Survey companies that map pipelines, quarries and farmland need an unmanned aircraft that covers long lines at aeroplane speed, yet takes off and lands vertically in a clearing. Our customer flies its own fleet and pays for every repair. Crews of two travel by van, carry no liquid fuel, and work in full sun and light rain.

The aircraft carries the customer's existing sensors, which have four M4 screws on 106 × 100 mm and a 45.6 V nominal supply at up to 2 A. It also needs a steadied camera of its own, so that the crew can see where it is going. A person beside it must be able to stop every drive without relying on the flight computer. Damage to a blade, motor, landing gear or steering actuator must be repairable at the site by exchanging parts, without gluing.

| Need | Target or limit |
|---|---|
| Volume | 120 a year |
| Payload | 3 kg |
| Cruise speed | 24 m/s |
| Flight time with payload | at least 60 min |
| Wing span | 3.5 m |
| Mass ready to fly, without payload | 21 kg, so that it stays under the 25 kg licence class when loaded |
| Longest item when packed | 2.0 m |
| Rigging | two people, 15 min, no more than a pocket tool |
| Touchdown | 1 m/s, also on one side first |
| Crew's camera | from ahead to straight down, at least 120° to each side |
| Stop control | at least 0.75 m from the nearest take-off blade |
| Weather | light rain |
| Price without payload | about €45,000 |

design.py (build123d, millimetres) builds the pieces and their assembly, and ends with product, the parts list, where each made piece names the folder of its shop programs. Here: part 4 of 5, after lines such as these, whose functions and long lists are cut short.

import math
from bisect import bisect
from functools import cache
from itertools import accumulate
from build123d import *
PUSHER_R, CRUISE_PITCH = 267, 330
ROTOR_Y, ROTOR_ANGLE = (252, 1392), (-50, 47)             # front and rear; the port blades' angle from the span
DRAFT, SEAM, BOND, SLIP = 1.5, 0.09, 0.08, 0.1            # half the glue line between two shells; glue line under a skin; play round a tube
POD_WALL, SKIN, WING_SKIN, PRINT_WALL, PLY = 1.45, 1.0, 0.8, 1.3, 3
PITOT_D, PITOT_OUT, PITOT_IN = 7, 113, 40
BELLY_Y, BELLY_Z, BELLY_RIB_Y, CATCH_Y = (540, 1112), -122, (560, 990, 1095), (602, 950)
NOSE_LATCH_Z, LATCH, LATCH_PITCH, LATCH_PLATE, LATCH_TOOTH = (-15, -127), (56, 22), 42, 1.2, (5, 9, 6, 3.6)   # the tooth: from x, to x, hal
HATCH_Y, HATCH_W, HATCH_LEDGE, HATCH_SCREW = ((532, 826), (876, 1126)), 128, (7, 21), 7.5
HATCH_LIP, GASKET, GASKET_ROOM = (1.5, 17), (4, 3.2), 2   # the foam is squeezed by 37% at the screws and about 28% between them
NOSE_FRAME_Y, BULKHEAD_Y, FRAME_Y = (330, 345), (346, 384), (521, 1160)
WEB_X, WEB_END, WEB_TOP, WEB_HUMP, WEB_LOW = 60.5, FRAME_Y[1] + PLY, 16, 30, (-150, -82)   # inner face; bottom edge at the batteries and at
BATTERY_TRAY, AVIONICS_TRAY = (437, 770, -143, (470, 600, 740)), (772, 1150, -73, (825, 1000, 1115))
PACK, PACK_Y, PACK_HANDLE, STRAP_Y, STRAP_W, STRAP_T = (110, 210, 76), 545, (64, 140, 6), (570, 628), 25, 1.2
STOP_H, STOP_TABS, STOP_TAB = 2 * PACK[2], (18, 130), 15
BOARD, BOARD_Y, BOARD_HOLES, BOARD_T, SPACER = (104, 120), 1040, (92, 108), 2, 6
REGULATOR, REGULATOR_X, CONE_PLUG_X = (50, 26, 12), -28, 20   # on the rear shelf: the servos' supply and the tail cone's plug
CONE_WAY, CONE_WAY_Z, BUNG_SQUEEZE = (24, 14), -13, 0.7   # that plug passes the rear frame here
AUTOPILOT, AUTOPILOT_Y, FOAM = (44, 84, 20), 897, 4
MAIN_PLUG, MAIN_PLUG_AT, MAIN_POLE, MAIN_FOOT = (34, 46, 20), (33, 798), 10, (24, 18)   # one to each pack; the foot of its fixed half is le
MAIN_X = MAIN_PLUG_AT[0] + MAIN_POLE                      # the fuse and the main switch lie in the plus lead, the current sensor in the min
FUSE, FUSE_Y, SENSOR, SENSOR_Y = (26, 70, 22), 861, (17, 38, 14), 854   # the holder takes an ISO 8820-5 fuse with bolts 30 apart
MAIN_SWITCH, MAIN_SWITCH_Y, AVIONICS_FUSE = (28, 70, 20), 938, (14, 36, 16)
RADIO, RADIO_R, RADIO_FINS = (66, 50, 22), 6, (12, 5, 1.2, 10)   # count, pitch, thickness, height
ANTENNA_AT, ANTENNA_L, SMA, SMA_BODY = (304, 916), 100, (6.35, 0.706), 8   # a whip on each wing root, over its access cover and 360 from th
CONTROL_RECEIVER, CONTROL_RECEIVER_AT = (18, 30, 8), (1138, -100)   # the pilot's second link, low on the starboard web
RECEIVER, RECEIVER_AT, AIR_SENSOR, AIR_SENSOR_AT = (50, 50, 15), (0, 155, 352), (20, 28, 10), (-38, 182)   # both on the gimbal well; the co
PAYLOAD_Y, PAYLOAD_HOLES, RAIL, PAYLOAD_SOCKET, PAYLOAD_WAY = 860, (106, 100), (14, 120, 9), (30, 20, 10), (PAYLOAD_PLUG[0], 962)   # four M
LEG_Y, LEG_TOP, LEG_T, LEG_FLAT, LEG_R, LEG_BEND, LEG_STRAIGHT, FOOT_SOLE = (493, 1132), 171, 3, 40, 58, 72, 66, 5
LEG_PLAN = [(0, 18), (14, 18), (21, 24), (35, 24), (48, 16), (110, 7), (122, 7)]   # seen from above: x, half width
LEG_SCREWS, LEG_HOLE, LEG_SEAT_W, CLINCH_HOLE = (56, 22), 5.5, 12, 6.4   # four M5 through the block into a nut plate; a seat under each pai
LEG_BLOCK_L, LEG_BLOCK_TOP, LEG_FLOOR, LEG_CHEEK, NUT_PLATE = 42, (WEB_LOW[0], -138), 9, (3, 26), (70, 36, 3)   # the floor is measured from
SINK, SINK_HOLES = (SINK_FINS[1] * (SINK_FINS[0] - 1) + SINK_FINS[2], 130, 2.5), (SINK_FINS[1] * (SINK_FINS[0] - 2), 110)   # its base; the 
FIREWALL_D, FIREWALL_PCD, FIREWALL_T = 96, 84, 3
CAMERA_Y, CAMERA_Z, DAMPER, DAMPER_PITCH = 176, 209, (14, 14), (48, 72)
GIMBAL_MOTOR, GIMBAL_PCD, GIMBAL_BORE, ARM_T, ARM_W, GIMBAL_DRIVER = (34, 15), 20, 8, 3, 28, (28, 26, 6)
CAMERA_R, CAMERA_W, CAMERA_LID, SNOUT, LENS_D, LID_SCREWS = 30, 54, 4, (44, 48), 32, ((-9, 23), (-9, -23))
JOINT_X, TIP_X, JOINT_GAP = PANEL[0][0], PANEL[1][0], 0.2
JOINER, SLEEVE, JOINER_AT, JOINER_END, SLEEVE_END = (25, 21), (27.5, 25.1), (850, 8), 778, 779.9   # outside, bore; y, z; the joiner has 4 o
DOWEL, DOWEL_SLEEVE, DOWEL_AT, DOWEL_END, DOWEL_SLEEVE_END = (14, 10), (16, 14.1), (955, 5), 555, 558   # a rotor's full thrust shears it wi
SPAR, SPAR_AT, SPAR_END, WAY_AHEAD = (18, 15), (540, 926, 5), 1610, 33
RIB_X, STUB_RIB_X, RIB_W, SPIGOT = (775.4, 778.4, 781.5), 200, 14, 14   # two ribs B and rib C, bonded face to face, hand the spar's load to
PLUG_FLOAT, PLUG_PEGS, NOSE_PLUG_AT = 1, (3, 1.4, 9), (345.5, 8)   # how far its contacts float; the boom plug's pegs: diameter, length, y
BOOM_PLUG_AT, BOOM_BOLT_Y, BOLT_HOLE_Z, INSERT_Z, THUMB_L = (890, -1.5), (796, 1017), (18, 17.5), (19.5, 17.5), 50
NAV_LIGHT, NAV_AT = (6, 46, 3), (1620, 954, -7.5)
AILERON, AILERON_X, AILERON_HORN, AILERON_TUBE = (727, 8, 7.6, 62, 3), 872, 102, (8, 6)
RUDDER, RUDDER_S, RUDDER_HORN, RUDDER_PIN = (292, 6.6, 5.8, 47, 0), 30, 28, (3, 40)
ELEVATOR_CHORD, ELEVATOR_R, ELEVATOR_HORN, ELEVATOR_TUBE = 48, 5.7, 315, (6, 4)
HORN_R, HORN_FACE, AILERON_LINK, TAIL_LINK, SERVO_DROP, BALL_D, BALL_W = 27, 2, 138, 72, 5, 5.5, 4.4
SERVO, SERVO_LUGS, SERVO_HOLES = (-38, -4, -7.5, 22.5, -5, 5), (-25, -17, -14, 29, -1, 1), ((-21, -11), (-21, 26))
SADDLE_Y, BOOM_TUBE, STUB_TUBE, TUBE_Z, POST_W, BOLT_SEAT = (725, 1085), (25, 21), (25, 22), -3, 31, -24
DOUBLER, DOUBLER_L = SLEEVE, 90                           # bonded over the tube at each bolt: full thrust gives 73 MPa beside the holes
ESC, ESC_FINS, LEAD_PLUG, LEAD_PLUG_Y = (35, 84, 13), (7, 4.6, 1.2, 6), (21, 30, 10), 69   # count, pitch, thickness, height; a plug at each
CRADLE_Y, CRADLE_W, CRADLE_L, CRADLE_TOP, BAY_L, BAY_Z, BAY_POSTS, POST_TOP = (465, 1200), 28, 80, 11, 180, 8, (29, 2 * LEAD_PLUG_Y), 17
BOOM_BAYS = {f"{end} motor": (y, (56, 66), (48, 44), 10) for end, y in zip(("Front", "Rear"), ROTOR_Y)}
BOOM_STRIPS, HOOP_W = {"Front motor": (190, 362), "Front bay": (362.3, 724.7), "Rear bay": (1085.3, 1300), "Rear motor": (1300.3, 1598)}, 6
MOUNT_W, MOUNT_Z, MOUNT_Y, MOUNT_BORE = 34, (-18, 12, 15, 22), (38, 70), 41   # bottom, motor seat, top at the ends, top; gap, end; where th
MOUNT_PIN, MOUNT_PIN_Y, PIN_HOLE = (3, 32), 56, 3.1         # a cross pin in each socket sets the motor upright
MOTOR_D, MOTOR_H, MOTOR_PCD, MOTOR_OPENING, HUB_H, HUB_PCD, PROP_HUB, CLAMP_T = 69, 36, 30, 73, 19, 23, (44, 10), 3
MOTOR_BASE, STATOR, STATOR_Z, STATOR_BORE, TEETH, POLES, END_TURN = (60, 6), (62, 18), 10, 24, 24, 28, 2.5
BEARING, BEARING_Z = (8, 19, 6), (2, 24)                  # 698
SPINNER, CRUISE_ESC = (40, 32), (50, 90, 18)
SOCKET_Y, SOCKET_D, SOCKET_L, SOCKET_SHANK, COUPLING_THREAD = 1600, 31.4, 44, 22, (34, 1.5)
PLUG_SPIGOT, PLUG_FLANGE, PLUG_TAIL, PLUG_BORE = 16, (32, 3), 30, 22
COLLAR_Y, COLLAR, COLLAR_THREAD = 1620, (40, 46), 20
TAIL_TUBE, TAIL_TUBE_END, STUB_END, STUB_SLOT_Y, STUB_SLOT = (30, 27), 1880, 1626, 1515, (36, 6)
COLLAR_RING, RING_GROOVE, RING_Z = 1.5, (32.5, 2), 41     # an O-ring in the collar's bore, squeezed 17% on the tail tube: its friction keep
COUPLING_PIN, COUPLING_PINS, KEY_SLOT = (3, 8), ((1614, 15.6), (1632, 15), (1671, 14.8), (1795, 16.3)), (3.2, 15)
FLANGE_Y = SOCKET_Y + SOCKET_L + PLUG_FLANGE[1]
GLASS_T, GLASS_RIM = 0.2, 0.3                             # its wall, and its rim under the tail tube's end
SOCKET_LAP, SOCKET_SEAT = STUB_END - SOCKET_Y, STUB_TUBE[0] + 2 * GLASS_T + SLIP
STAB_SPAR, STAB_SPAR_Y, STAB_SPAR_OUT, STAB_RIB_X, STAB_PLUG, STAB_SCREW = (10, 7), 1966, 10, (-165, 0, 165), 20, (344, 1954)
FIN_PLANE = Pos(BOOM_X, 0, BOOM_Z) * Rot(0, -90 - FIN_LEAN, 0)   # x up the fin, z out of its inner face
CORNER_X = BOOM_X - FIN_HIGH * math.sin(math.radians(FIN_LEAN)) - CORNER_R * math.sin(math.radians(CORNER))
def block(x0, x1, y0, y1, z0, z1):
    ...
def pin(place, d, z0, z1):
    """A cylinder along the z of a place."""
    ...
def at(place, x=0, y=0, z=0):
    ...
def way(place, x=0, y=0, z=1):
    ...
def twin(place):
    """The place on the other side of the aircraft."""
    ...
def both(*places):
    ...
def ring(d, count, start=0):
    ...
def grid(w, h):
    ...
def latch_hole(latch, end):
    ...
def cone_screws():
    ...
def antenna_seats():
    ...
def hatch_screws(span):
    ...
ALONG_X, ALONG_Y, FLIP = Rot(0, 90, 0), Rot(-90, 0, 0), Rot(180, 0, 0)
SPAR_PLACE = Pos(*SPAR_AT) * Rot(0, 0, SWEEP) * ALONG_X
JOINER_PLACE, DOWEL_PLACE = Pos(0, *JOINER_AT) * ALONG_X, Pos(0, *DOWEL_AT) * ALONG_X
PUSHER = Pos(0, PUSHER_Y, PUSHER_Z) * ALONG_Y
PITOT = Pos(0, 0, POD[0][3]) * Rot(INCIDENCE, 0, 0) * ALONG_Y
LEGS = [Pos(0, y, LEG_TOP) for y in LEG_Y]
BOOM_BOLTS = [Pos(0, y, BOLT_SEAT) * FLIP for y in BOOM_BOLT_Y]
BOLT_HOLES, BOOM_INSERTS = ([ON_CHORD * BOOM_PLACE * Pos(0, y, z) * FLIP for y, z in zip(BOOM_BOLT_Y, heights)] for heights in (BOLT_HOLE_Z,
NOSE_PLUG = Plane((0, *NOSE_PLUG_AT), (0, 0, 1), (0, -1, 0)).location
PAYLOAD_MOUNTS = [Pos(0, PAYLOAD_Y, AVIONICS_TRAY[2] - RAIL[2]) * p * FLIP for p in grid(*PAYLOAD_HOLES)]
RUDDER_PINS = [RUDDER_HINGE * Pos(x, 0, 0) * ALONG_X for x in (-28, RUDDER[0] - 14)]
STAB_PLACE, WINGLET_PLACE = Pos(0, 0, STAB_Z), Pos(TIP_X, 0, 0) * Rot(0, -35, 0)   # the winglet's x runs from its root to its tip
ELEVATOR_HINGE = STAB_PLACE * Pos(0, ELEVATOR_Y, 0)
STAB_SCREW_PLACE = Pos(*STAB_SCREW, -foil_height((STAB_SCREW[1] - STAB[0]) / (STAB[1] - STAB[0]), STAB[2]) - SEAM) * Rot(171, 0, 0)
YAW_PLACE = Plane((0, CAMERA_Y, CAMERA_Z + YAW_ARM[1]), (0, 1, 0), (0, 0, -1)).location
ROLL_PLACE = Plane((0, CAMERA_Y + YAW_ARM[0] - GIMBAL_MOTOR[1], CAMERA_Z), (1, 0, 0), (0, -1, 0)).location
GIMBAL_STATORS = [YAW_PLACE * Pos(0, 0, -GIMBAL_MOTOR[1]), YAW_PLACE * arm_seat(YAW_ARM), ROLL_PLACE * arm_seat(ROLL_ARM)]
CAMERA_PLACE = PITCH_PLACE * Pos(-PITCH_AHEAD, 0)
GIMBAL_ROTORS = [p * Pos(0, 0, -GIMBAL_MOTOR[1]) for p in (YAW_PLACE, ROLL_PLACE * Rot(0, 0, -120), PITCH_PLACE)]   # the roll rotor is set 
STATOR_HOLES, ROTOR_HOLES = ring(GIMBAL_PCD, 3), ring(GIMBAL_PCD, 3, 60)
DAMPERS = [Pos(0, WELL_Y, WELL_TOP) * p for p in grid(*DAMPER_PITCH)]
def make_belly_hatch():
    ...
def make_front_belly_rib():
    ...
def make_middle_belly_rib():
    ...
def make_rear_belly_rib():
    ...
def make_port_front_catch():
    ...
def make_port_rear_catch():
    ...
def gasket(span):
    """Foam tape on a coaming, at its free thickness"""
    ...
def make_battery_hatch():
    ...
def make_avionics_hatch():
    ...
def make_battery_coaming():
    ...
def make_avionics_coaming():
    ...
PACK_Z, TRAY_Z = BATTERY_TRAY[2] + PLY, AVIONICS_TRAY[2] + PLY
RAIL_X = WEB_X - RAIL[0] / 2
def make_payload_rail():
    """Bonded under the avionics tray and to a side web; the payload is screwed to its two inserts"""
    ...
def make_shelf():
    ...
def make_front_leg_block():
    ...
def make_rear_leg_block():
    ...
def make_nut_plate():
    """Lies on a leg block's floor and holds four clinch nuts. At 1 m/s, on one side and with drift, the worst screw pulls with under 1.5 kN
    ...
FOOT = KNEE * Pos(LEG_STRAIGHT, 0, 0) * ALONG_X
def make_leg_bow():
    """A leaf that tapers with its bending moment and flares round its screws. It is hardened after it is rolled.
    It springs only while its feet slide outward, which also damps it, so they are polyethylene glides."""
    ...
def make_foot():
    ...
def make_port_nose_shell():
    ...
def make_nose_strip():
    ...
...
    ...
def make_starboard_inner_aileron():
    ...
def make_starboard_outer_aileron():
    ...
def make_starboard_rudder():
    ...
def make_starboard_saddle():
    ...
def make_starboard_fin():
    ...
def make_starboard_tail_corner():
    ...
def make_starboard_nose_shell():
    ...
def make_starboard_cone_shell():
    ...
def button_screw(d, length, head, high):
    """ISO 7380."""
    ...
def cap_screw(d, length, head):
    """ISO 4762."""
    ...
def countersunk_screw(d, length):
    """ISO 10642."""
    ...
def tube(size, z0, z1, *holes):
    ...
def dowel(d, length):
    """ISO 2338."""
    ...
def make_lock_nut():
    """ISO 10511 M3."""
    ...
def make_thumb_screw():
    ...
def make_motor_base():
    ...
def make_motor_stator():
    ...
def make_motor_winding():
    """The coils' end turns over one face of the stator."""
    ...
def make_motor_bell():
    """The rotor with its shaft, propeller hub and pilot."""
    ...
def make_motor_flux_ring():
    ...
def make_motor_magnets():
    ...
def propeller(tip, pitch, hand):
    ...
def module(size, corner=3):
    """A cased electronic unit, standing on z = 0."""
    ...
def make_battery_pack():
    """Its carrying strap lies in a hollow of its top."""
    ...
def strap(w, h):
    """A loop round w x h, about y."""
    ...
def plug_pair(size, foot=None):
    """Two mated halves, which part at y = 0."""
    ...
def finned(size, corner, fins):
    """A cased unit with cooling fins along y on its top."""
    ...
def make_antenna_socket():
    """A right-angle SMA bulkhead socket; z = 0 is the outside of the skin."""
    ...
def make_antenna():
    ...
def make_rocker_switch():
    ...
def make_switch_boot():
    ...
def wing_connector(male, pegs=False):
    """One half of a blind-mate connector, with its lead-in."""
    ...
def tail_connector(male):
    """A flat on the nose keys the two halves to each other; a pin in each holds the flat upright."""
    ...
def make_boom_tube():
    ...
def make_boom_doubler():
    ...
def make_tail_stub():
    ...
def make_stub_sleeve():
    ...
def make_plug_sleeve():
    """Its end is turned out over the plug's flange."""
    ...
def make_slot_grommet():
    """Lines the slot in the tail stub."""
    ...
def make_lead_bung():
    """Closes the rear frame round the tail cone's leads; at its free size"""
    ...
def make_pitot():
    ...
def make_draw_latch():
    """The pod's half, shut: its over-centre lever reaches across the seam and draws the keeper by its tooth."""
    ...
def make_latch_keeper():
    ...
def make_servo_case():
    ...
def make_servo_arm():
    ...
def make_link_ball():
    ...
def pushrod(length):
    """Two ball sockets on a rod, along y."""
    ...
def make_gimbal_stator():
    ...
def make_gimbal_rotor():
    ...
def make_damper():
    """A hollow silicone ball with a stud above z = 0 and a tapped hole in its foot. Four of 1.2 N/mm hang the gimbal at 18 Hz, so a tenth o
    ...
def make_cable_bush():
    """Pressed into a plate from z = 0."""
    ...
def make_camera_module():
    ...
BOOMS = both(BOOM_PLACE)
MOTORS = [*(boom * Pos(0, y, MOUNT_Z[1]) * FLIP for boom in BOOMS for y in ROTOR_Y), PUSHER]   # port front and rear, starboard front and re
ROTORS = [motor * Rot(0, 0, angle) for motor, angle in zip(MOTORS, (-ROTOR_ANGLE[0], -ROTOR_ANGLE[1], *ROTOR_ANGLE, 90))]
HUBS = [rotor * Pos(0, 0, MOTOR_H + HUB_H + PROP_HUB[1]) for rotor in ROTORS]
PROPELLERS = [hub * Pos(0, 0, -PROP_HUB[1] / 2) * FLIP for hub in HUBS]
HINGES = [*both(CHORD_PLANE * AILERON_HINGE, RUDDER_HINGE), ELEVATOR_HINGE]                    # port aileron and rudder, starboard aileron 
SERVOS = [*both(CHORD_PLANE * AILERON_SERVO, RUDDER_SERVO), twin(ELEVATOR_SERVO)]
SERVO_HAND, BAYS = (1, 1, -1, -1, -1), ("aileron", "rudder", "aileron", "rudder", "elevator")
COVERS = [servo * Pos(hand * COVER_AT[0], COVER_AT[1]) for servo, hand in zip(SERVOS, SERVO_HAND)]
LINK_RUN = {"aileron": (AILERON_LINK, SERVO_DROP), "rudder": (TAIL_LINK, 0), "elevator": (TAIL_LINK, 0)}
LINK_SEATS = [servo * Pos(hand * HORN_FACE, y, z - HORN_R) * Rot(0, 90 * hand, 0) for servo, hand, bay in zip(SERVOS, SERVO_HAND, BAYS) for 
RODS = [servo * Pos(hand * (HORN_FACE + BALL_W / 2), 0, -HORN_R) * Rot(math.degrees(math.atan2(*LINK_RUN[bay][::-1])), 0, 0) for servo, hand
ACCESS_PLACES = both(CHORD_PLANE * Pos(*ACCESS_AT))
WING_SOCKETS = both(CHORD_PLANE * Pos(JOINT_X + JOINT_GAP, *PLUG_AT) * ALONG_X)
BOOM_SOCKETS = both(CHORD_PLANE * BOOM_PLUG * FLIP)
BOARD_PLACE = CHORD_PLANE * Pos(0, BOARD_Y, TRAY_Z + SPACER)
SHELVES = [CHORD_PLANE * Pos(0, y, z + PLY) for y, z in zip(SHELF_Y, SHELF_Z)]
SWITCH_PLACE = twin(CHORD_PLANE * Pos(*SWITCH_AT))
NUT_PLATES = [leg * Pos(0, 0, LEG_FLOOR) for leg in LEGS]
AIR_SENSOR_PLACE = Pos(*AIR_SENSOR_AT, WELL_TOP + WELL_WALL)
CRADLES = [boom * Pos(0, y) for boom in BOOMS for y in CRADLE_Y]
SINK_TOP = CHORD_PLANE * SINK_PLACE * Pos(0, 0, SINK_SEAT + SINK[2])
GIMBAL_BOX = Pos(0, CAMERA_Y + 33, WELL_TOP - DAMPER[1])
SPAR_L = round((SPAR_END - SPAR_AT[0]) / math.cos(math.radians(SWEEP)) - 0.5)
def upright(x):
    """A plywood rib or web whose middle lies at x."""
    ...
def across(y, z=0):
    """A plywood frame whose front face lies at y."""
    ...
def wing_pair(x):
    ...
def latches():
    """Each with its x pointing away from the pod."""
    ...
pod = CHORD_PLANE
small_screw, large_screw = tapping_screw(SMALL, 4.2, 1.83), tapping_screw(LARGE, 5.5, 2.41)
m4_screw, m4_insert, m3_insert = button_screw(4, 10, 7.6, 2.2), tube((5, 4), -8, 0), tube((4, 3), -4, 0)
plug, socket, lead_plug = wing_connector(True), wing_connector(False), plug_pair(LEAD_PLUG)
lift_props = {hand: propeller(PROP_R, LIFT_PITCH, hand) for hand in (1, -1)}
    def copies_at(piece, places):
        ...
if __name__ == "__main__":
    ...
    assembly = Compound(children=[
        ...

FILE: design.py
        *copies_at(make_shelf(), [p * Pos(0, 0, -PLY) for p in SHELVES]),  # Shelf
        pod * JOINER_PLACE * tube(SLEEVE, -JOINT_X, JOINT_X),  # Centre sleeve-1
        pod * JOINER_PLACE * tube(JOINER, -JOINER_END, JOINER_END),  # Wing joiner-1
        pod * DOWEL_PLACE * tube(DOWEL, -DOWEL_END, DOWEL_END),  # Rear joiner-1
        *copies_at(make_stub_rib(), wing_pair(STUB_RIB_X)),  # Stub rib
        pod * make_port_stub_end_rib(),  # Port stub end rib-1
        pod * make_starboard_stub_end_rib(),  # Starboard stub end rib-1
        ACCESS_PLACES[0] * make_port_access_frame(),  # Port access frame-1
        ACCESS_PLACES[1] * make_starboard_access_frame(),  # Starboard access frame-1
        ACCESS_PLACES[0] * make_port_access_cover(),  # Port access cover-1
        ACCESS_PLACES[1] * make_starboard_access_cover(),  # Starboard access cover-1
        *copies_at(small_screw, [cover * p for cover in ACCESS_PLACES for p in access_screws()]),  # Access screw
        pod * make_battery_coaming(),  # Battery coaming-1
        pod * make_avionics_coaming(),  # Avionics coaming-1
        pod * gasket(HATCH_Y[0]),  # Battery gasket-1
        pod * gasket(HATCH_Y[1]),  # Avionics gasket-1
        pod * make_battery_hatch(),  # Battery hatch-1
        pod * make_avionics_hatch(),  # Avionics hatch-1
        *copies_at(m4_insert, [pod * p * Pos(0, 0, -1.5) for span in HATCH_Y for p in hatch_screws(span)]),  # Hatch insert
        *copies_at(m4_screw, [pod * p for span in HATCH_Y for p in hatch_screws(span)]),  # Hatch screw
        pod * make_belly_hatch(),  # Belly hatch-1
        pod * across(BELLY_RIB_Y[0]) * make_front_belly_rib(),  # Front belly rib-1
        pod * across(BELLY_RIB_Y[1]) * make_middle_belly_rib(),  # Middle belly rib-1
        pod * across(BELLY_RIB_Y[2]) * make_rear_belly_rib(),  # Rear belly rib-1
        pod * make_port_front_catch(),  # Port front catch-1
        pod * make_port_rear_catch(),  # Port rear catch-1
        pod * make_starboard_front_catch(),  # Starboard front catch-1
        pod * make_starboard_rear_catch(),  # Starboard rear catch-1
        pod * make_front_leg_block(),  # Front leg block-1
        pod * make_rear_leg_block(),  # Rear leg block-1
        *copies_at(make_leg_bow(), LEGS),  # Leg bow
        *copies_at(make_foot(), [leg * Rot(0, 0, turn) * FOOT for leg in LEGS for turn in (0, 180)]),  # Foot
        *copies_at(make_nut_plate(), NUT_PLATES),  # Nut plate
        *copies_at(turned([(2.5, -0.9), (CLINCH_HOLE / 2, -0.9), (CLINCH_HOLE / 2, 0), (4.35, 0), (4.35, 2), (2.5, 2)]), [plate * p * Pos(0, 0, NUT_PLATE[2]) for plate in NUT_PLATES for p in grid(*LEG_SCREWS)]),  # Leg nut
        *copies_at(button_screw(5, 20, 9.5, 2.75), [leg * p * Pos(0, 0, -LEG_T) * FLIP for leg in LEGS for p in grid(*LEG_SCREWS)]),  # Leg screw
        pod * make_port_nose_shell(),  # Port nose shell-1
        pod * make_starboard_nose_shell(),  # Starboard nose shell-1
        pod * make_nose_tip(),  # Nose tip-1
        pod * make_nose_frame(),  # Nose frame-1
        pod * make_nose_strip(),  # Nose strip-1
        pod * make_well_liner(),  # Well liner-1
        pod * PITOT * make_pitot(),  # Pitot probe-1
        *copies_at(make_draw_latch(), latches()),  # Draw latch
        *copies_at(make_latch_keeper(), latches()),  # Latch keeper
        *copies_at(large_screw, [latch_hole(p, end) * Pos(0, 0, LATCH_PLATE) for p in latches() for end in (-1, 1)]),  # Latch screw
        pod * make_port_cone_shell(),  # Port cone shell-1
        pod * make_starboard_cone_shell(),  # Starboard cone shell-1
        pod * make_cone_spigot(),  # Cone spigot-1
        pod * make_motor_bulkhead(),  # Motor bulkhead-1
        pod * make_sink_frame(),  # Sink frame-1
        pod * make_cone_strip(),  # Cone strip-1
        pod * make_air_scoop(),  # Air scoop-1
        *copies_at(large_screw, [pod * p for p in cone_screws()]),  # Cone screw
        PUSHER * Pos(0, 0, -FIREWALL_T) * make_firewall(),  # Firewall-1
        *copies_at(m4_insert, [PUSHER * p * FLIP for p in ring(FIREWALL_PCD, 4, 45)]),  # Firewall insert
        *copies_at(m4_screw, [PUSHER * p * Pos(0, 0, -FIREWALL_T) * FLIP for p in ring(FIREWALL_PCD, 4, 45)]),  # Firewall screw
        *copies_at(button_screw(4, 8, 7.6, 2.2), [PUSHER * p * Pos(0, 0, -FIREWALL_T) * FLIP for p in ring(MOTOR_PCD, 4, 45)]),  # Pusher screw
        SINK_TOP * Pos(0, 0, -SINK[2]) * make_heat_sink(),  # Heat sink-1
        *copies_at(large_screw, [SINK_TOP * p * Pos(0, 0, -SINK[2]) * FLIP for p in grid(*SINK_HOLES)]),  # Sink screw
        SINK_TOP * module(CRUISE_ESC),  # Cruise controller-1

        *copies_at(make_battery_pack(), [pod * Pos(0, PACK_Y, PACK_Z + k * PACK[2]) for k in (0, 1)]),  # Battery pack
        *copies_at(strap(PACK[0], STOP_H + PLY), [pod * Pos(0, y, PACK_Z + PACK[2] - PLY / 2) for y in STRAP_Y]),  # Battery strap
        pod * Pos(0, PACK_Y - PLY / 2, PACK_Z + PACK[2] - PLY / 2) * Rot(0, 0, 90) * strap(PACK[1] + PLY, STOP_H + PLY + 2 * STRAP_T),  # Long battery strap-1
        *copies_at(plug_pair(MAIN_PLUG, MAIN_FOOT), both(pod * Pos(*MAIN_PLUG_AT, TRAY_Z))),  # Main plug
        pod * Pos(MAIN_X, FUSE_Y, TRAY_Z) * module(FUSE),  # Main fuse-1
        pod * Pos(MAIN_X, MAIN_SWITCH_Y, TRAY_Z) * module(MAIN_SWITCH),  # Main switch-1
        pod * Pos(0, MAIN_PLUG_AT[1], TRAY_Z) * module(AVIONICS_FUSE),  # Avionics fuse-1
        pod * Pos(-MAIN_X, SENSOR_Y, TRAY_Z) * module(SENSOR),  # Current sensor-1
        *copies_at(make_payload_rail(), [pod * Rot(0, 0, turn) * Pos(RAIL_X, side * PAYLOAD_Y, AVIONICS_TRAY[2]) for side, turn in ((1, 0), (-1, 180))]),  # Payload rail
        *copies_at(m4_insert, [pod * p for p in PAYLOAD_MOUNTS]),  # Payload insert
        pod * Pos(*PAYLOAD_WAY, AVIONICS_TRAY[2]) * Pos(0, -PAYLOAD_SOCKET[0]) * FLIP * module(PAYLOAD_SOCKET, 2),  # Payload socket-1
        BOARD_PLACE * make_power_board(),  # Power board-1
        *copies_at(tube((6, 3.2), -SPACER, 0), [BOARD_PLACE * p for p in grid(*BOARD_HOLES)]),  # Board spacer
        *copies_at(cap_screw(3, 16, 5.5), [BOARD_PLACE * p * Pos(0, 0, BOARD_T) for p in grid(*BOARD_HOLES)]),  # Board screw
        *copies_at(make_lock_nut(), [BOARD_PLACE * p * Pos(0, 0, -SPACER - PLY) * FLIP for p in grid(*BOARD_HOLES)]),  # Board nut
        pod * Pos(0, AUTOPILOT_Y, TRAY_Z) * make_autopilot_pad(),  # Autopilot pad-1
        pod * Pos(0, AUTOPILOT_Y, TRAY_Z + FOAM) * module(AUTOPILOT),  # Autopilot-1
        Pos(*RECEIVER_AT) * module(RECEIVER, 12),  # Satellite receiver-1
        AIR_SENSOR_PLACE * module(AIR_SENSOR),  # Airspeed sensor-1
        SHELVES[0] * finned(RADIO, RADIO_R, RADIO_FINS),  # Data radio-1
        *copies_at(make_antenna_socket(), [pod * p for p in antenna_seats()]),  # Antenna socket
        *copies_at(make_antenna(), [pod * p for p in antenna_seats()]),  # Antenna
        pod * Pos(-WEB_X, *CONTROL_RECEIVER_AT) * ALONG_X * module(CONTROL_RECEIVER, 2),  # Control receiver-1

        SHELVES[1] * Pos(REGULATOR_X, 0) * module(REGULATOR),  # Servo regulator-1
        pod * Pos(CONE_PLUG_X, FRAME_Y[1] + PLY / 2, CONE_WAY_Z) * make_lead_bung(),  # Lead bung-1
        SWITCH_PLACE * make_rocker_switch(),  # Arming switch-1
        SWITCH_PLACE * make_switch_boot(),  # Switch boot-1
        *copies_at(socket, WING_SOCKETS),  # Wing socket
        *copies_at(plug, [p * FLIP for p in WING_SOCKETS]),  # Wing plug
        *copies_at(socket, BOOM_SOCKETS),  # Boom socket
        *copies_at(wing_connector(True, pegs=True), [p * FLIP for p in BOOM_SOCKETS]),  # Boom plug
        pod * NOSE_PLUG * socket,  # Nose socket-1
        pod * NOSE_PLUG * FLIP * plug,  # Nose plug-1

        *copies_at(tube(SLEEVE, JOINT_X + JOINT_GAP, SLEEVE_END), both(pod * JOINER_PLACE)),  # Wing sleeve
        *copies_at(tube(DOWEL_SLEEVE, JOINT_X + JOINT_GAP, DOWEL_SLEEVE_END), both(pod * DOWEL_PLACE)),  # Rear sleeve
        *copies_at(tube(SPAR, 0, SPAR_L), both(pod * SPAR_PLACE)),  # Wing spar
        pod * make_port_root_rib(),  # Port root rib-1
        pod * make_starboard_root_rib(),  # Starboard root rib-1
        pod * make_port_boom_rib(),  # Port boom rib-1
        pod * make_starboard_boom_rib(),  # Starboard boom rib-1
        pod * make_port_hinge_rib(),  # Port hinge rib-1
        pod * make_starboard_hinge_rib(),  # Starboard hinge rib-1
        *copies_at(make_wing_rib_b(), [*wing_pair(RIB_X[0]), *wing_pair(RIB_X[1])]),  # Wing rib B
        *copies_at(make_wing_rib_c(), wing_pair(RIB_X[2])),  # Wing rib C
        pod * make_port_inner_core(),  # Port inner core-1
        pod * make_starboard_inner_core(),  # Starboard inner core-1
        pod * make_port_middle_core(),  # Port middle core-1
        pod * make_starboard_middle_core(),  # Starboard middle core-1
        pod * make_port_outer_core(),  # Port outer core-1
        pod * make_starboard_outer_core(),  # Starboard outer core-1
        *copies_at(make_cove_spar(), [pod * COVE_PLACE, twin(pod * COVE_PLACE) * Rot(0, 180, 0) * Pos(0, 0, -PLY)]),  # Cove spar
        pod * make_port_upper_skin(),  # Port upper skin-1
        pod * make_starboard_upper_skin(),  # Starboard upper skin-1
        pod * make_port_lower_skin(),  # Port lower skin-1
        pod * make_starboard_lower_skin(),  # Starboard lower skin-1
        pod * WINGLET_PLACE * make_port_winglet(),  # Port winglet-1
        twin(pod * WINGLET_PLACE) * make_starboard_winglet(),  # Starboard winglet-1
        *copies_at(block(-NAV_LIGHT[0] / 2, NAV_LIGHT[0] / 2, -NAV_LIGHT[1] / 2, NAV_LIGHT[1] / 2, -0.5, NAV_LIGHT[2] - 0.5), both(pod * Pos(*NAV_AT))),  # Position light
        *copies_at(tube((7, 6), -10, 0), both(*(pod * p for p in BOOM_INSERTS))),  # Boom insert
        *copies_at(tube(AILERON_TUBE, -10, AILERON[0] + 12.5), both(HINGES[0] * ALONG_X)),  # Aileron tube
        *copies_at(make_aileron_hinge(), both(HINGES[0] * Pos(AILERON[0] / 2, 0, 0))),  # Aileron hinge
        HINGES[0] * make_port_inner_aileron(),  # Port inner aileron-1
        HINGES[0] * make_port_outer_aileron(),  # Port outer aileron-1
        HINGES[2] * make_starboard_inner_aileron(),  # Starboard inner aileron-1
        HINGES[2] * make_starboard_outer_aileron(),  # Starboard outer aileron-1
        COVERS[0] * make_port_servo_frame(),  # Port servo frame-1
        COVERS[2] * make_starboard_servo_frame(),  # Starboard servo frame-1
        COVERS[4] * make_elevator_servo_frame(),  # Elevator servo frame-1
        COVERS[0] * make_port_aileron_cover(),  # Port aileron cover-1
        COVERS[1] * make_port_rudder_cover(),  # Port rudder cover-1
        COVERS[2] * make_starboard_aileron_cover(),  # Starboard aileron cover-1
        COVERS[3] * make_starboard_rudder_cover(),  # Starboard rudder cover-1
        COVERS[4] * make_elevator_cover(),  # Elevator cover-1
        *copies_at(small_screw, [cover * p for cover, bay in zip(COVERS, BAYS) for p in bay_screws(bay)]),  # Cover screw
        *copies_at(make_servo_case(), [p * Rot(0, 90 - 90 * hand, 0) for p, hand in zip(SERVOS, SERVO_HAND)]),  # Servo case
        *copies_at(make_servo_arm(), [p * Rot(0, 0, 90 - 90 * hand) for p, hand in zip(SERVOS, SERVO_HAND)]),  # Servo arm
        *copies_at(small_screw, [p * Pos(hand * x, y, SERVO_LUGS[5]) for p, hand in zip(SERVOS, SERVO_HAND) for x, y in SERVO_HOLES]),  # Servo screw
        *copies_at(pushrod(math.hypot(*LINK_RUN["aileron"])), RODS[0:3:2]),  # Aileron pushrod
        *copies_at(pushrod(TAIL_LINK), [RODS[1], *RODS[3:]]),  # Tail pushrod
        *copies_at(make_link_ball(), [p * Pos(0, 0, BALL_W / 2) for k in (0, 2) for p in LINK_SEATS[2 * k:2 * k + 2]]),  # Aileron link ball
        *copies_at(make_link_ball(), [p * Pos(0, 0, BALL_W / 2) for k in (1, 3, 4) for p in LINK_SEATS[2 * k:2 * k + 2]]),  # Tail link ball
        *copies_at(button_screw(3, 8, 5.7, 1.65), [p * Pos(0, 0, BALL_W) for p in LINK_SEATS]),  # Link screw
        *copies_at(m3_insert, LINK_SEATS[1::2]),  # Horn insert

        *copies_at(make_boom_tube(), BOOMS),  # Boom tube
        *copies_at(make_boom_doubler(), [boom * TUBE_AXIS * Pos(0, 0, y) for boom in BOOMS for y in BOOM_BOLT_Y]),  # Boom doubler
        *copies_at(make_tail_stub(), BOOMS),  # Tail stub
        *copies_at(make_slot_grommet(), [boom * Pos(0, STUB_SLOT_Y) for boom in BOOMS]),  # Slot grommet
        BOOMS[0] * make_port_saddle(),  # Port saddle-1
        BOOMS[1] * make_starboard_saddle(),  # Starboard saddle-1
        *copies_at(make_controller_cradle(), CRADLES),  # Controller cradle
        *copies_at(finned(ESC, 2, ESC_FINS), [p * Pos(0, 0, CRADLE_TOP) for p in CRADLES]),  # Lift controller
        *copies_at(lead_plug, [*(p * Pos(0, end * LEAD_PLUG_Y, CRADLE_TOP) for p, end in zip(CRADLES, (1, -1) * 2)), SHELVES[1] * Pos(CONE_PLUG_X, 0)]),  # Supply plug
        *copies_at(lead_plug, [p * Pos(0, end * LEAD_PLUG_Y, CRADLE_TOP) for p, end in zip(CRADLES, (-1, 1) * 2)]),  # Phase plug
        *copies_at(make_front_motor_mount(), [boom * Pos(0, ROTOR_Y[0]) for boom in BOOMS]),  # Front motor mount
        *copies_at(make_rear_motor_mount(), [boom * Pos(0, ROTOR_Y[1]) * Rot(0, 0, 180) for boom in BOOMS]),  # Rear motor mount
        *copies_at(dowel(*MOUNT_PIN), [boom * p * Pos(0, 0, -MOUNT_PIN[1] / 2) for boom in BOOMS for p in CROSS_PINS]),  # Mount pin
        *copies_at(make_boom_shell(), BOOMS),  # Boom shell
        *copies_at(make_front_boom_cover(), BOOMS),  # Front boom cover
        *copies_at(make_rear_boom_cover(), BOOMS),  # Rear boom cover
        *copies_at(make_front_motor_strip(), BOOMS),  # Front motor strip
        *copies_at(make_front_bay_strip(), BOOMS),  # Front bay strip
        *copies_at(make_rear_bay_strip(), BOOMS),  # Rear bay strip
        *copies_at(make_rear_motor_strip(), BOOMS),  # Rear motor strip
        *copies_at(make_front_motor_frame(), [boom * bay_place("Front motor") for boom in BOOMS]),  # Front motor frame
        *copies_at(make_front_motor_hatch(), [boom * bay_place("Front motor") for boom in BOOMS]),  # Front motor hatch
        *copies_at(make_rear_motor_frame(), [boom * bay_place("Rear motor") for boom in BOOMS]),  # Rear motor frame
        *copies_at(make_rear_motor_hatch(), [boom * bay_place("Rear motor") for boom in BOOMS]),  # Rear motor hatch
        *copies_at(make_front_controller_hatch(), CRADLES[0::2]),  # Front controller hatch
        *copies_at(make_rear_controller_hatch(), CRADLES[1::2]),  # Rear controller hatch
        *copies_at(small_screw, [cradle * p * Pos(0, 0, POST_TOP + PRINT_WALL) for cradle in CRADLES for p in grid(*BAY_POSTS)]),  # Controller hatch screw
        *copies_at(small_screw, [boom * bay_place(name) * p for boom in BOOMS for name in BOOM_BAYS for p in boom_screws(name)]),  # Boom hatch screw
        *copies_at(make_thumb_screw(), [boom * p for boom in BOOMS for p in BOOM_BOLTS]),  # Thumb screw
        *copies_at(make_motor_base(), MOTORS),  # Motor base
        *copies_at(make_motor_stator(), MOTORS),  # Motor stator
        *copies_at(make_motor_winding(), [p * Pos(0, 0, z) for p in MOTORS for z in (STATOR_Z - END_TURN, STATOR_Z + STATOR[1])]),  # Motor winding
        *copies_at(tube((BEARING[1], 11.6), 0, BEARING[2]), [p * Pos(0, 0, z) for p in MOTORS for z in BEARING_Z]),  # Motor bearing outer ring
        *copies_at(tube((11.5, BEARING[0]), 0, BEARING[2]), [p * Pos(0, 0, z) for p in ROTORS for z in BEARING_Z]),  # Motor bearing inner ring
        *copies_at(make_motor_bell(), ROTORS),  # Motor bell
        *copies_at(make_motor_flux_ring(), ROTORS),  # Motor flux ring
        *copies_at(make_motor_magnets(), ROTORS),  # Motor magnets
        *copies_at(countersunk_screw(4, 16), [motor * p * Pos(0, 0, MOUNT_Z[1] - MOUNT_Z[3]) * FLIP for motor in MOTORS[:4] for p in ring(MOTOR_PCD, 4, 45)]),  # Lift motor screw
        # Diagonal rotors must turn the same way to steer in yaw, so the rear pair is handed against the front pair
        *copies_at(lift_props[1], PROPELLERS[0:4:3]),  # Anticlockwise propeller
        *copies_at(lift_props[-1], PROPELLERS[1:3]),  # Clockwise propeller
        PROPELLERS[4] * propeller(PUSHER_R, CRUISE_PITCH, 1),  # Pusher propeller-1
        *copies_at(make_propeller_clamp(), HUBS[:4]),  # Propeller clamp
        HUBS[4] * make_spinner(),  # Spinner-1
        *copies_at(cap_screw(3, 20, 5.5), [hub * p * Pos(0, 0, CLAMP_T) for hub in HUBS for p in ring(HUB_PCD, 4, 45)]),  # Propeller screw

        *copies_at(make_tail_socket(), [boom * Pos(0, SOCKET_Y) * ALONG_Y for boom in BOOMS]),  # Tail socket
        *copies_at(make_tail_plug(), [boom * Pos(0, SOCKET_Y + SOCKET_L) * ALONG_Y for boom in BOOMS]),  # Tail plug
        *copies_at(make_tail_collar(), [boom * Pos(0, COLLAR_Y) * ALONG_Y for boom in BOOMS]),  # Tail collar
        *copies_at(Torus((TAIL_TUBE[0] + COLLAR_RING) / 2, COLLAR_RING / 2), [boom * Pos(0, COLLAR_Y + RING_Z) * ALONG_Y for boom in BOOMS]),  # Collar ring
        *copies_at(make_stub_sleeve(), [boom * Pos(0, SOCKET_Y) * ALONG_Y for boom in BOOMS]),  # Stub sleeve
        *copies_at(make_plug_sleeve(), [boom * Pos(0, FLANGE_Y) * ALONG_Y for boom in BOOMS]),  # Plug sleeve
        *copies_at(dowel(*COUPLING_PIN), [boom * Pos(0, y, top - COUPLING_PIN[1]) for boom in BOOMS for y, top in COUPLING_PINS[0::2]]),  # Lap pin
        *copies_at(dowel(*COUPLING_PIN), [boom * Pos(0, y, top - COUPLING_PIN[1]) for boom in BOOMS for y, top in COUPLING_PINS[1::2]]),  # Coupling pin
        *copies_at(tail_connector(False), [boom * Pos(0, STUB_END) * ALONG_Y for boom in BOOMS]),  # Tail lead socket
        *copies_at(tail_connector(True), [boom * Pos(0, STUB_END) * ALONG_Y for boom in BOOMS]),  # Tail lead plug
        *copies_at(tube(TAIL_TUBE, FLANGE_Y + GLASS_RIM, TAIL_TUBE_END, pin_hole(2), pin_hole(3)), [boom * ALONG_Y for boom in BOOMS]),  # Tail tube
        FIN_PLANE * make_port_fin(),  # Port fin-1
        twin(FIN_PLANE) * make_starboard_fin(),  # Starboard fin-1
        make_port_tail_corner(),  # Port tail corner-1
        make_starboard_tail_corner(),  # Starboard tail corner-1
        HINGES[1] * make_port_rudder(),  # Port rudder-1
        HINGES[3] * make_starboard_rudder(),  # Starboard rudder-1
        *copies_at(pin(Location(), RUDDER_PIN[0], 0, RUDDER_PIN[1]), both(*RUDDER_PINS)),  # Rudder pin
        STAB_PLACE * Pos(0, STAB_SPAR_Y) * ALONG_X * tube(STAB_SPAR, -STAB_SPAR_END, STAB_SPAR_END),  # Stabiliser spar-1
        *copies_at(make_stabiliser_rib(), [STAB_PLACE * upright(x) for x in STAB_RIB_X]),  # Stabiliser rib
        STAB_PLACE * across(STAB_COVE_Y - PLY) * make_stabiliser_cove_spar(),  # Stabiliser cove spar-1
        *copies_at(make_stabiliser_strip(), [STAB_PLACE * Pos(x, 0) for x in (SLIP, -SLIP - STAB_STRIP_L)]),  # Stabiliser strip
        STAB_PLACE * make_upper_stabiliser_skin(),  # Upper stabiliser skin-1
        STAB_PLACE * make_lower_stabiliser_skin(),  # Lower stabiliser skin-1
        *copies_at(small_screw, both(STAB_PLACE * STAB_SCREW_PLACE)),  # Stabiliser screw
        ELEVATOR_HINGE * ALONG_X * tube(ELEVATOR_TUBE, -CORNER_X - 7.5, CORNER_X + 7.5),  # Elevator tube-1
        ELEVATOR_HINGE * make_elevator_hinge(),  # Elevator hinge-1
        ELEVATOR_HINGE * make_port_elevator(),  # Port elevator-1
        ELEVATOR_HINGE * make_starboard_elevator(),  # Starboard elevator-1

        *copies_at(m3_insert, [p * FLIP for p in DAMPERS]),  # Damper insert
        *copies_at(make_damper(), DAMPERS),  # Damper
        *copies_at(button_screw(3, 6, 5.7, 1.65), [p * Pos(0, 0, -DAMPER[1] - ARM_T) * FLIP for p in DAMPERS]),  # Damper screw
        PLATE_PLACE * make_gimbal_plate(),  # Gimbal plate-1
        GIMBAL_BOX * module(GIMBAL_DRIVER, 2),  # Gimbal driver-1
        *copies_at(make_gimbal_stator(), GIMBAL_STATORS),  # Gimbal stator
        *copies_at(make_gimbal_rotor(), GIMBAL_ROTORS),  # Gimbal rotor
        *copies_at(button_screw(2.5, 6, 4.7, 1.4), [motor * p * Pos(0, 0, -ARM_T) * FLIP for motor in GIMBAL_STATORS for p in STATOR_HOLES]),  # Stator screw
        *copies_at(button_screw(2.5, 6, 4.7, 1.4), [motor * p * Pos(0, 0, GIMBAL_MOTOR[1] + ARM_T) for motor in GIMBAL_ROTORS for p in ROTOR_HOLES]),  # Rotor screw
        *copies_at(make_cable_bush(), [*(p * Pos(0, 0, -ARM_T) * FLIP for p in GIMBAL_STATORS), *(p * Pos(0, 0, ARM_T) for p in (YAW_PLACE, ROLL_PLACE))]),  # Cable bush
        YAW_PLACE * make_yaw_arm(),  # Yaw arm-1
        ROLL_PLACE * make_roll_arm(),  # Roll arm-1
        CAMERA_PLACE * make_camera_housing(),  # Camera housing-1
        CAMERA_PLACE * make_camera_module(),  # Camera module-1
        CAMERA_PLACE * pin(LENS, LENS_D, 2, 4),  # Camera window-1
        CAMERA_PLACE * Pos(0, 0, CAMERA_W) * make_camera_lid(),  # Camera lid-1
        *copies_at(small_screw, [CAMERA_PLACE * Pos(*p, CAMERA_W + CAMERA_LID - 2.5) for p in LID_SCREWS]),  # Lid screw
    ])

    # ============================================================ the product
    def some(name, *numbers):
        return [f"{name}-{k}" for k in numbers]

    def nth(name, k, each=1):
        """The copies that belong to the k-th of several like assemblies."""
        return some(name, *range(each * k + 1, each * k + each + 1))

    def made(material, finish, *names):
        return {name: {"folder": name.lower().replace(" ", "_"), "material": material, "finish": finish} for name in names}

    def unit(what, finish, material, grams, **more):
        return {"bought": what, "finish": finish, "material": material, "grams": grams, **more}

    def carbon(size, length, note=""):
        return unit(f"carbon fibre tube {size[0]} x {size[1]}, cut to {length:.0f}{note}", BLACK, "carbon fibre", round(math.pi / 4 * (size[0] ** 2 - size[1] ** 2) * length * 0.00155))

    def thread(male, d, pitch, place, z0, z1):
        return {"male": male, "d": d, "pitch": pitch, "from": xyz(at(place, z=z0)), "to": xyz(at(place, z=z1))}

    def xyz(v):
        return [round(c, 4) for c in Vector(v)]

    WHITE, BLACK, GREY, ANODISED = "#dcd6d6 paint", "black plastic", "#77777a plastic", "black anodised"
    SIDES = ("Port", "Starboard")
    MOTOR = "brushless outrunner motor 6218 KV170 48 V 2500 W with N42SH magnets, two 698 bearings and Hall index"
    SERVO_UNIT, GIMBAL_UNIT = "digital wing servo 10 mm 7.4 V 1.1 N m with metal gears and arm", "hollow-shaft gimbal motor 2804 12 V with bearings, magnetic encoder and pin stop"
    LATCH_UNIT = f"low-profile over-centre draw latch with keeper {LATCH[0]} x {LATCH[1]}"
    LONG_LINK, SHORT_LINK = f"pushrod with two M3 ball links, {AILERON_LINK} long", f"pushrod with two M3 ball links, {TAIL_LINK} long"

    def handed(*names):
        return [f"{side} {name}" for name in names for side in SIDES]

    pieces = {
        **made("ASA", WHITE, "Pod tub", "Pod deck", "Belly hatch", *handed("nose shell", "cone shell", "upper skin", "lower skin"),
               "Boom shell", "Front boom cover", "Rear boom cover", "Upper stabiliser skin", "Lower stabiliser skin"),
        **made("PA12", WHITE, "Nose tip", "Air scoop", "Battery hatch", "Avionics hatch", "Elevator cover", "Front controller hatch", "Rear controller hatch", *(f"{name} hatch" for name in BOOM_BAYS),
               *handed("access cover", "aileron cover", "rudder cover", "winglet", "inner aileron", "outer aileron", "saddle", "fin", "tail corner", "rudder", "elevator")),
        **made("PA12", "white plastic", "Nose frame", "Nose bulkhead", "Cone spigot", "Motor bulkhead", "Sink frame", "Battery coaming", "Avionics coaming", "Front leg block", "Rear leg block",
               "Controller cradle", "Payload rail", "Elevator servo frame", "Aileron hinge", "Elevator hinge", *(f"{name} frame" for name in BOOM_BAYS),
               "Nose strip", "Cone strip", "Stabiliser strip", *(f"{name} strip" for name in BOOM_STRIPS),
               *handed("stub end rib", "root rib", "boom rib", "hinge rib", "access frame", "servo frame", "pod strip")),
        **made("PA12", "#6a6a6c paint", *handed("front catch", "rear catch")),
        **made("PA12", "#46467f paint", "Well liner"),
        **made("PA12", "black paint", "Camera housing", "Camera lid"),
        **made("plywood", "birch", "Front frame", "Rear frame", "Side web", "Battery tray", "Battery stop", "Avionics tray", "Shelf", "Stub rib", "Front belly rib", "Middle belly rib", "Rear belly rib",
               "Wing rib B", "Wing rib C", "Cove spar", "Stabiliser rib", "Stabiliser cove spar"),
        **made("aluminium 6061-T6", "aluminium", "Firewall", "Nut plate", "Spinner"),
        **made("aluminium 6061-T6", ANODISED, "Front motor mount", "Rear motor mount", "Tail socket", "Tail plug", "Tail collar", "Propeller clamp", "Gimbal plate"),
        **made("spring steel", WHITE, "Leg bow"),
        **made("aluminium 6063-T6", ANODISED, "Heat sink"),
        **made("aluminium 5052-H32", ANODISED, "Yaw arm", "Roll arm"),
        **made("foam", "black foam", "Autopilot pad"),
        **made("foam", "#e6e0c8 foam", *handed("inner core", "middle core", "outer core")),
        **made("FR4", "green", "Power board"),
        "Centre sleeve": carbon(SLEEVE, 2 * JOINT_X), "Wing sleeve": carbon(SLEEVE, SLEEVE_END - JOINT_X), "Wing joiner": carbon(JOINER, 2 * JOINER_END),
        "Rear joiner": carbon(DOWEL, 2 * DOWEL_END), "Rear sleeve": carbon(DOWEL_SLEEVE, DOWEL_SLEEVE_END - JOINT_X),
        "Wing spar": carbon(SPAR, SPAR_L), "Aileron tube": carbon(AILERON_TUBE, AILERON[0] + 22.5), "Stabiliser spar": carbon(STAB_SPAR, 2 * STAB_SPAR_END), "Elevator tube": carbon(ELEVATOR_TUBE, 2 * CORNER_X + 15),
        "Boom tube": carbon(BOOM_TUBE, ROTOR_Y[1] - ROTOR_Y[0] - 2 * MOUNT_BORE, " and cross-drilled"), "Boom doubler": carbon(DOUBLER, DOUBLER_L, " and cross-drilled"),
        "Tail stub": carbon(STUB_TUBE, STUB_END - ROTOR_Y[1] - MOUNT_BORE, ", drilled and slotted"), "Tail tube": {**carbon(TAIL_TUBE, TAIL_TUBE_END - FLANGE_Y, " and drilled, white"), "finish": WHITE},
        "Stub sleeve": unit(f"braided glass-fibre sleeving {STUB_TUBE[0]} x {GLASS_T}, cut to {SOCKET_LAP} and laid in epoxy", "white plastic", "glass fibre", 0.6),
        "Plug sleeve": unit(f"braided glass-fibre sleeving {STUB_TUBE[0]} x {GLASS_T}, cut to {PLUG_TAIL + 2} and laid in epoxy", "white plastic", "glass fibre", 0.8),
        "Lap pin": unit(f"glass-fibre rod {COUPLING_PIN[0]}, cut to {COUPLING_PIN[1]}", "white plastic", "glass fibre", 0.1),
        "Motor base": unit(MOTOR, ANODISED, "aluminium", 50, threads=[thread(False, 4, 0.7, p, 0, MOTOR_BASE[1]) for p in ring(MOTOR_PCD, 4, 45)]),
        "Motor stator": unit(MOTOR, "steel", "electrical steel", 180), "Motor winding": unit(MOTOR, "copper", "copper", 25), "Motor magnets": unit(MOTOR, "nickel", "neodymium", 45),
        "Motor bearing outer ring": unit(MOTOR, "steel", "steel", 5), "Motor bearing inner ring": unit(MOTOR, "steel", "steel", 2),
        "Motor flux ring": unit(MOTOR, "blackened steel", "steel", 73),
        "Motor bell": unit(MOTOR, ANODISED, "aluminium", 57, threads=[thread(False, 3, 0.5, p, MOTOR_H + HUB_H, MOTOR_H + HUB_H - 10) for p in ring(HUB_PCD, 4, 45)]),
        "Anticlockwise propeller": unit("carbon propeller 24 x 9 inch CCW", BLACK, "carbon fibre", 75), "Clockwise propeller": unit("carbon propeller 24 x 9 inch CW", BLACK, "carbon fibre", 75),
        "Pusher propeller": unit("carbon pusher propeller 21 x 13 inch", BLACK, "carbon fibre", 70),
        "Lift controller": unit("potted IP67 brushless speed controller 12S 80 A with clear-anodised finned back and propeller parking", "aluminium", "aluminium", 105),
        "Cruise controller": unit("potted IP67 brushless speed controller 12S 100 A with propeller parking and sealed sockets for its leads", BLACK, "aluminium", 140),
        "Supply plug": unit("keyed connector pair, 2 contacts 60 A (120 A for 30 s) and 2 signal pins", "#d8a010 plastic", "plastic", 16),
        "Phase plug": unit("keyed connector pair, 3 contacts 40 A (80 A for 30 s) and 3 signal pins", "#d8a010 plastic", "plastic", 14),
        "Servo case": unit(SERVO_UNIT, BLACK, "aluminium", 26),
        "Servo arm": unit(SERVO_UNIT, GREY, "aluminium", 3, threads=[thread(False, 3, 0.5, Pos(0, 0, -HORN_R) * ALONG_X, HORN_FACE, -HORN_FACE)]),

        "Aileron pushrod": unit(LONG_LINK, "steel", "steel", 6), "Aileron link ball": unit(LONG_LINK, "brass", "brass", 0.5),
        "Tail pushrod": unit(SHORT_LINK, "steel", "steel", 4), "Tail link ball": unit(SHORT_LINK, "brass", "brass", 0.5),
        "Gimbal stator": unit(GIMBAL_UNIT, ANODISED, "aluminium", 27, threads=[thread(False, 2.5, 0.45, p, 0, 4) for p in STATOR_HOLES]),
        "Gimbal rotor": unit(GIMBAL_UNIT, ANODISED, "aluminium", 17, threads=[thread(False, 2.5, 0.45, p, GIMBAL_MOTOR[1], GIMBAL_MOTOR[1] - 4) for p in ROTOR_HOLES]),
        "Gimbal driver": unit("three-axis brushless gimbal motor controller module 12 V", BLACK, "plastic", 12), "Camera module": unit("10x zoom block camera 12 V 3 W with inertial sensor", BLACK, "plastic", 90),
        "Camera window": unit(f"coated glass window {LENS_D} x 2", "#12343c plastic", "glass", 4),
        "Damper": unit(f"hollow silicone gimbal damper {DAMPER[0]} x {DAMPER[1]}, 1.2 N/mm, M3 male and female", "black rubber", "silicone", 1.5,
                       threads=[thread(True, 3, 0.5, Location(), 0, 4), thread(False, 3, 0.5, Location(), -DAMPER[1], 4 - DAMPER[1])]),
        "Battery pack": unit("lithium-ion battery pack 6S 22.8 V 32 Ah with protection, thermistor and carrying strap", "#2f4f7f plastic", "plastic", 3400),
        "Battery strap": unit(f"hook-and-loop strap {STRAP_W} x 600", "black fabric", "fabric", 14), "Long battery strap": unit(f"hook-and-loop strap {STRAP_W} x 800", "black fabric", "fabric", 19),
        "Main plug": unit("keyed anti-spark connector pair with 8 mm contacts, 110 A (300 A for 30 s)", "#d8a010 plastic", "plastic", 60),
        "Main switch": unit("solid-state high-side battery switch 60 V 200 A (400 A for 30 s, trips at 600 A) with pre-charge and lamp output, normally off: on only while one of its two control loops is closed",
                            GREY, "aluminium", 85),
        "Avionics fuse": unit("blade fuse 15 A 58 V in holder with lid", BLACK, "plastic", 10),
        "Main fuse": unit("MIDI fuse 150 A 58 V in holder with two M5 studs and lid", BLACK, "plastic", 45), "Current sensor": unit("Hall current sensor module 300 A", "#2f4f7f plastic", "plastic", 18),
        "Autopilot": unit("autopilot with two 5 V inputs, redundant inertial units and barometer", "#e07020 plastic", "plastic", 75),
        "Satellite receiver": unit("GNSS receiver with compass 5 V", BLACK, "plastic", 45), "Airspeed sensor": unit("differential pressure sensor module 5 V", BLACK, "plastic", 8),
        "Data radio": unit("data and video radio 12 V 8 W in a rainproof finned case, with video input and two antenna sockets", GREY, "aluminium", 125),
        "Antenna": unit(f"2.4 GHz sleeve dipole whip {ANTENNA_L} long with SMA plug", BLACK, "plastic", 7, threads=[thread(False, *SMA, Location(), 0, 7)]),
        "Antenna socket": unit("right-angle SMA bulkhead socket for RG316", "brass", "brass", 4, threads=[thread(True, *SMA, Location(), 0, 6)]),
        "Control receiver": unit("868 MHz control receiver 5 V with built-in antenna", BLACK, "plastic", 5),
        "Arming switch": unit("snap-in double-pole rocker switch for a 19.2 x 12.9 cut-out, with gold contacts, lamp and latching 6-pin socket", "#c0281e plastic", "plastic", 5),
        "Switch boot": unit("clear soft PVC sealing cap for a rocker switch", "clear", "PVC", 1),
        **{f"{which} gasket": unit(f"adhesive closed-cell foam tape {GASKET[0]} x {GASKET[1]}", "black foam", "foam", 2) for which in ("Battery", "Avionics")},
        "Servo regulator": unit("step-down regulator module, 20 to 100 V in, 7.4 V 10 A out", BLACK, "aluminium", 35),
        "Pitot probe": unit(f"pitot-static probe {PITOT_D} x {PITOT_OUT + PITOT_IN}", "#8a8480 paint", "aluminium", 12),
        "Position light": unit("LED position light 7.4 V 1 W", "#b8b0b0 plastic", "plastic", 2),
        **{f"{name} {half}": unit(f"blind-mate connector {half} with lead-in and {PLUG_FLOAT} mm of float, 2 contacts 60 A (120 A for 30 s) and {pins} pins 6 A", BLACK, "plastic", 14)
           for name, pins in (("Wing", 16), ("Boom", 8)) for half in ("socket", "plug")},
        **{f"Nose {half}": unit(f"blind-mate connector {half} with lead-in and {PLUG_FLOAT} mm of float, 16 pins 3 A and a coaxial contact", BLACK, "plastic", 9) for half in ("socket", "plug")},
        **{f"Tail lead {half}": unit(f"keyed round 6-pin {half} insert 22", BLACK, "plastic", 5) for half in ("socket", "plug")},
        "Payload socket": unit("keyed socket with latch, 2 contacts 10 A and 6 signal pins", BLACK, "plastic", 6),
        "Draw latch": unit(LATCH_UNIT, GREY, "PA6-GF30", 5), "Latch keeper": unit(LATCH_UNIT, GREY, "PA6-GF30", 2),
        "Thumb screw": unit(f"knurled thumb screw M6 x {THUMB_L} with nylon locking patch", "#9a9694 paint", "steel", 20, threads=[thread(True, 6, 1, Location(), -THUMB_L + 20, -THUMB_L)]),
        "Lead bung": unit(f"slit EPDM cable seal for an opening of {CONE_WAY[0]} x {CONE_WAY[1]}", "black rubber", "rubber", 2.5),
        "Slot grommet": unit(f"rubber grommet for a slot of {STUB_SLOT[0]} x {STUB_SLOT[1]}", "black rubber", "rubber", 0.5),
        "Cable bush": unit(f"ribbed nylon cable bush for a hole of {GIMBAL_BORE}", BLACK, "PA6", 0.1),
        "Foot": unit(f"ribbed push-on polyethylene glide cap for {2 * LEG_PLAN[-1][1]} x {LEG_T} bar", "#c8c2c2 plastic", "HDPE", 2), "Board spacer": unit("nylon spacer 6 x 3.2 x 6", "white plastic", "PA6", 0.2),
        **{name: {"bought": size} for size, names in {
            "TAPPING 2.2x6.5": ("Access screw", "Cover screw", "Servo screw", "Stabiliser screw", "Lid screw", "Boom hatch screw", "Controller hatch screw"),
            "TAPPING 2.9x9.5": ("Latch screw", "Cone screw", "Sink screw"),
            "ISO7380 M2.5x6": ("Stator screw", "Rotor screw"), "ISO7380 M3x6": ("Damper screw",), "ISO7380 M3x8": ("Link screw",), "ISO7380 M4x8": ("Pusher screw",),
            "ISO7380 M4x10": ("Hatch screw", "Firewall screw"), "ISO7380 M5x20": ("Leg screw",), "ISO4762 M3x16": ("Board screw",), "ISO4762 M3x20": ("Propeller screw",),
            "ISO10642 M4x16": ("Lift motor screw",), "ISO10511 M3": ("Board nut",), "ISO2338 3x40": ("Rudder pin",), "ISO2338 3x32": ("Mount pin",), "ISO2338 3x8": ("Coupling pin",),
            "ORING 30x1.5": ("Collar ring",), "INSERT M3x4": ("Horn insert", "Damper insert"), "INSERT M4x8": ("Hatch insert", "Firewall insert", "Payload insert"),
            "CLINCH M5": ("Leg nut",), "INSERT M6x10": ("Boom insert",)}.items() for name in names},
    }
    pieces["Tail socket"]["threads"] = [thread(True, *COUPLING_THREAD, Location(), SOCKET_SHANK, SOCKET_L)]
    pieces["Tail collar"]["threads"] = [thread(False, *COUPLING_THREAD, Location(), 0, COLLAR_THREAD)]

    # ---- what moves
    ROTOR_NAMES = ("port front rotor", "port rear rotor", "starboard front rotor", "starboard rear rotor", "pusher")
    PROPS = ("Anticlockwise propeller-1", "Clockwise propeller-1", "Clockwise propeller-2", "Anticlockwise propeller-2", "Pusher propeller-1")
    CLAMPS = [*nth("Propeller clamp", 0, 4), "Spinner-1"]
    SURFACES = ("port aileron", "port rudder", "starboard aileron", "starboard rudder", "elevator")
    FLAPS = (["Port inner aileron-1", "Port outer aileron-1", "Aileron tube-1"], ["Port rudder-1"], ["Starboard inner aileron-1", "Starboard outer aileron-1", "Aileron tube-2"],
             ["Starboard rudder-1"], ["Starboard elevator-1", "Port elevator-1", "Elevator tube-1"])
    LINKS = [nth(f"{kind} pushrod", k) + nth(f"{kind} link ball", k, 2) for kind, k in (("Aileron", 0), ("Tail", 0), ("Aileron", 1), ("Tail", 1), ("Tail", 2))]
    THROW = {"aileron": 20, "rudder": 25, "elevator": 25}

    def turning(k):
        return nth("Motor bell", k) + nth("Motor flux ring", k) + nth("Motor magnets", k) + nth("Motor bearing inner ring", k, 2)

    def motor(k):
        return nth("Motor base", k) + nth("Motor stator", k) + nth("Motor winding", k, 2) + nth("Motor bearing outer ring", k, 2) + turning(k)

    def hinge(name, on, place, axis, span=None):
        return {"name": name, "type": "hinge", "on": on, "moves": name, "at": xyz(place.position), "axis": xyz(axis), **({"range": [-span, span]} if span else {})}

    # At 26.6 kg with payload a lift rotor hovers at 3,950 rpm and 1.95 N m, the rear pair carrying 52%; its peak torque gives 117 N, 1.7 times its share of the weight
    bodies, joints, loops, drives = {"airframe": ["Pod tub-1"]}, [], [], []
    for k, name in enumerate(ROTOR_NAMES):
        bodies[name] = [*turning(k), PROPS[k], CLAMPS[k], *nth("Propeller screw", k, 4)]
        joints.append(hinge(name, "airframe", MOTORS[k] * Pos(0, 0, STATOR_Z), way(PROPELLERS[k])))
        drives.append({"joint": name, "by": [f"Motor stator-{k + 1}", f"Motor magnets-{k + 1}"], "rated": 2, "peak": 3.6, "speed": 38400 if name == "pusher" else 33000})
    for k, name in enumerate(SURFACES):
        axis, (rod, arm_ball, horn_ball) = way(HINGES[k], 1, 0, 0), LINKS[k]
        bodies |= {name: [*FLAPS[k], f"Horn insert-{k + 1}", horn_ball, f"Link screw-{2 * k + 2}"], f"{name} servo": [f"Servo arm-{k + 1}", arm_ball, f"Link screw-{2 * k + 1}"], f"{name} rod": [rod]}
        joints += [hinge(f"{name} servo", "airframe", SERVOS[k], axis, THROW[BAYS[k]]), hinge(f"{name} rod", f"{name} servo", RODS[k], axis), hinge(name, "airframe", HINGES[k], axis)]
        loops.append({"between": [f"{name} rod", name], "at": xyz(at(LINK_SEATS[2 * k + 1], z=BALL_W / 2)), "axis": xyz(axis)})
        drives.append({"joint": f"{name} servo", "by": [f"Servo case-{k + 1}", f"Servo arm-{k + 1}"], "rated": 0.6, "peak": 1.1, "speed": 400})   # an aileron asks 0.46 at 30 m/s and full throw
    GIMBAL = {"gimbal yaw": (150, ["Yaw arm-1", *some("Cable bush", 2, 4)]), "gimbal roll": (85, ["Roll arm-1", *some("Cable bush", 3, 5)]),
              "gimbal pitch": (90, ["Camera housing-1", "Camera module-1", "Camera window-1", "Camera lid-1", *nth("Lid screw", 0, 2)])}
    for k, (name, (span, carried)) in enumerate(GIMBAL.items()):
        bodies[name] = [*nth("Gimbal rotor", k), *nth("Rotor screw", k, 3), *carried, *(nth("Gimbal stator", k + 1) + nth("Stator screw", k + 1, 3) if k < 2 else [])]
        joints.append(hinge(name, ["airframe", *GIMBAL][k], GIMBAL_STATORS[k], way(GIMBAL_STATORS[k]), span))
        drives.append({"joint": name, "by": nth("Gimbal stator", k) + nth("Gimbal rotor", k), "rated": 0.05, "peak": 0.1, "speed": 120})

    # ---- what is bonded, pressed or tied
    # Screws that run in metal are set with thread locker; the top hatches' screws and the thumb screws, which come out often, have a nylon patch.
    # The radio is sealed into the deck with a bead of silicone
    def join(how, piece, *others):
        return [[piece, other, how] for other in others]

    def wing_ribs(n):
        return [*some("Wing rib B", n, n + 2), f"Wing rib C-{n}"]

    def wing_cores(side):
        return [f"{side} {which} core-1" for which in ("inner", "middle", "outer")]

    TRAYS = ["Battery tray-1", "Avionics tray-1", "Shelf-1", "Shelf-2"]
    ON_CRADLE = ("Lift controller", "Supply plug", "Phase plug")
    ON_TRAY, RAILS = [*nth("Main plug", 0, 2), "Main fuse-1", "Main switch-1", "Avionics fuse-1", "Current sensor-1", "Autopilot pad-1"], nth("Payload rail", 0, 2)
    FRAMES, LEG_BLOCKS, STAB_RIBS = ["Front frame-1", "Rear frame-1"], ["Front leg block-1", "Rear leg block-1"], nth("Stabiliser rib", 0, 3)
    POD_STRIPS, STAB_STRIPS = [f"{name}-1" for name in handed("pod strip")], nth("Stabiliser strip", 0, 2)
    CATCHES, BELLY_RIBS = [f"{name}-1" for name in handed("front catch", "rear catch")], [f"{which} belly rib-1" for which in ("Front", "Middle", "Rear")]
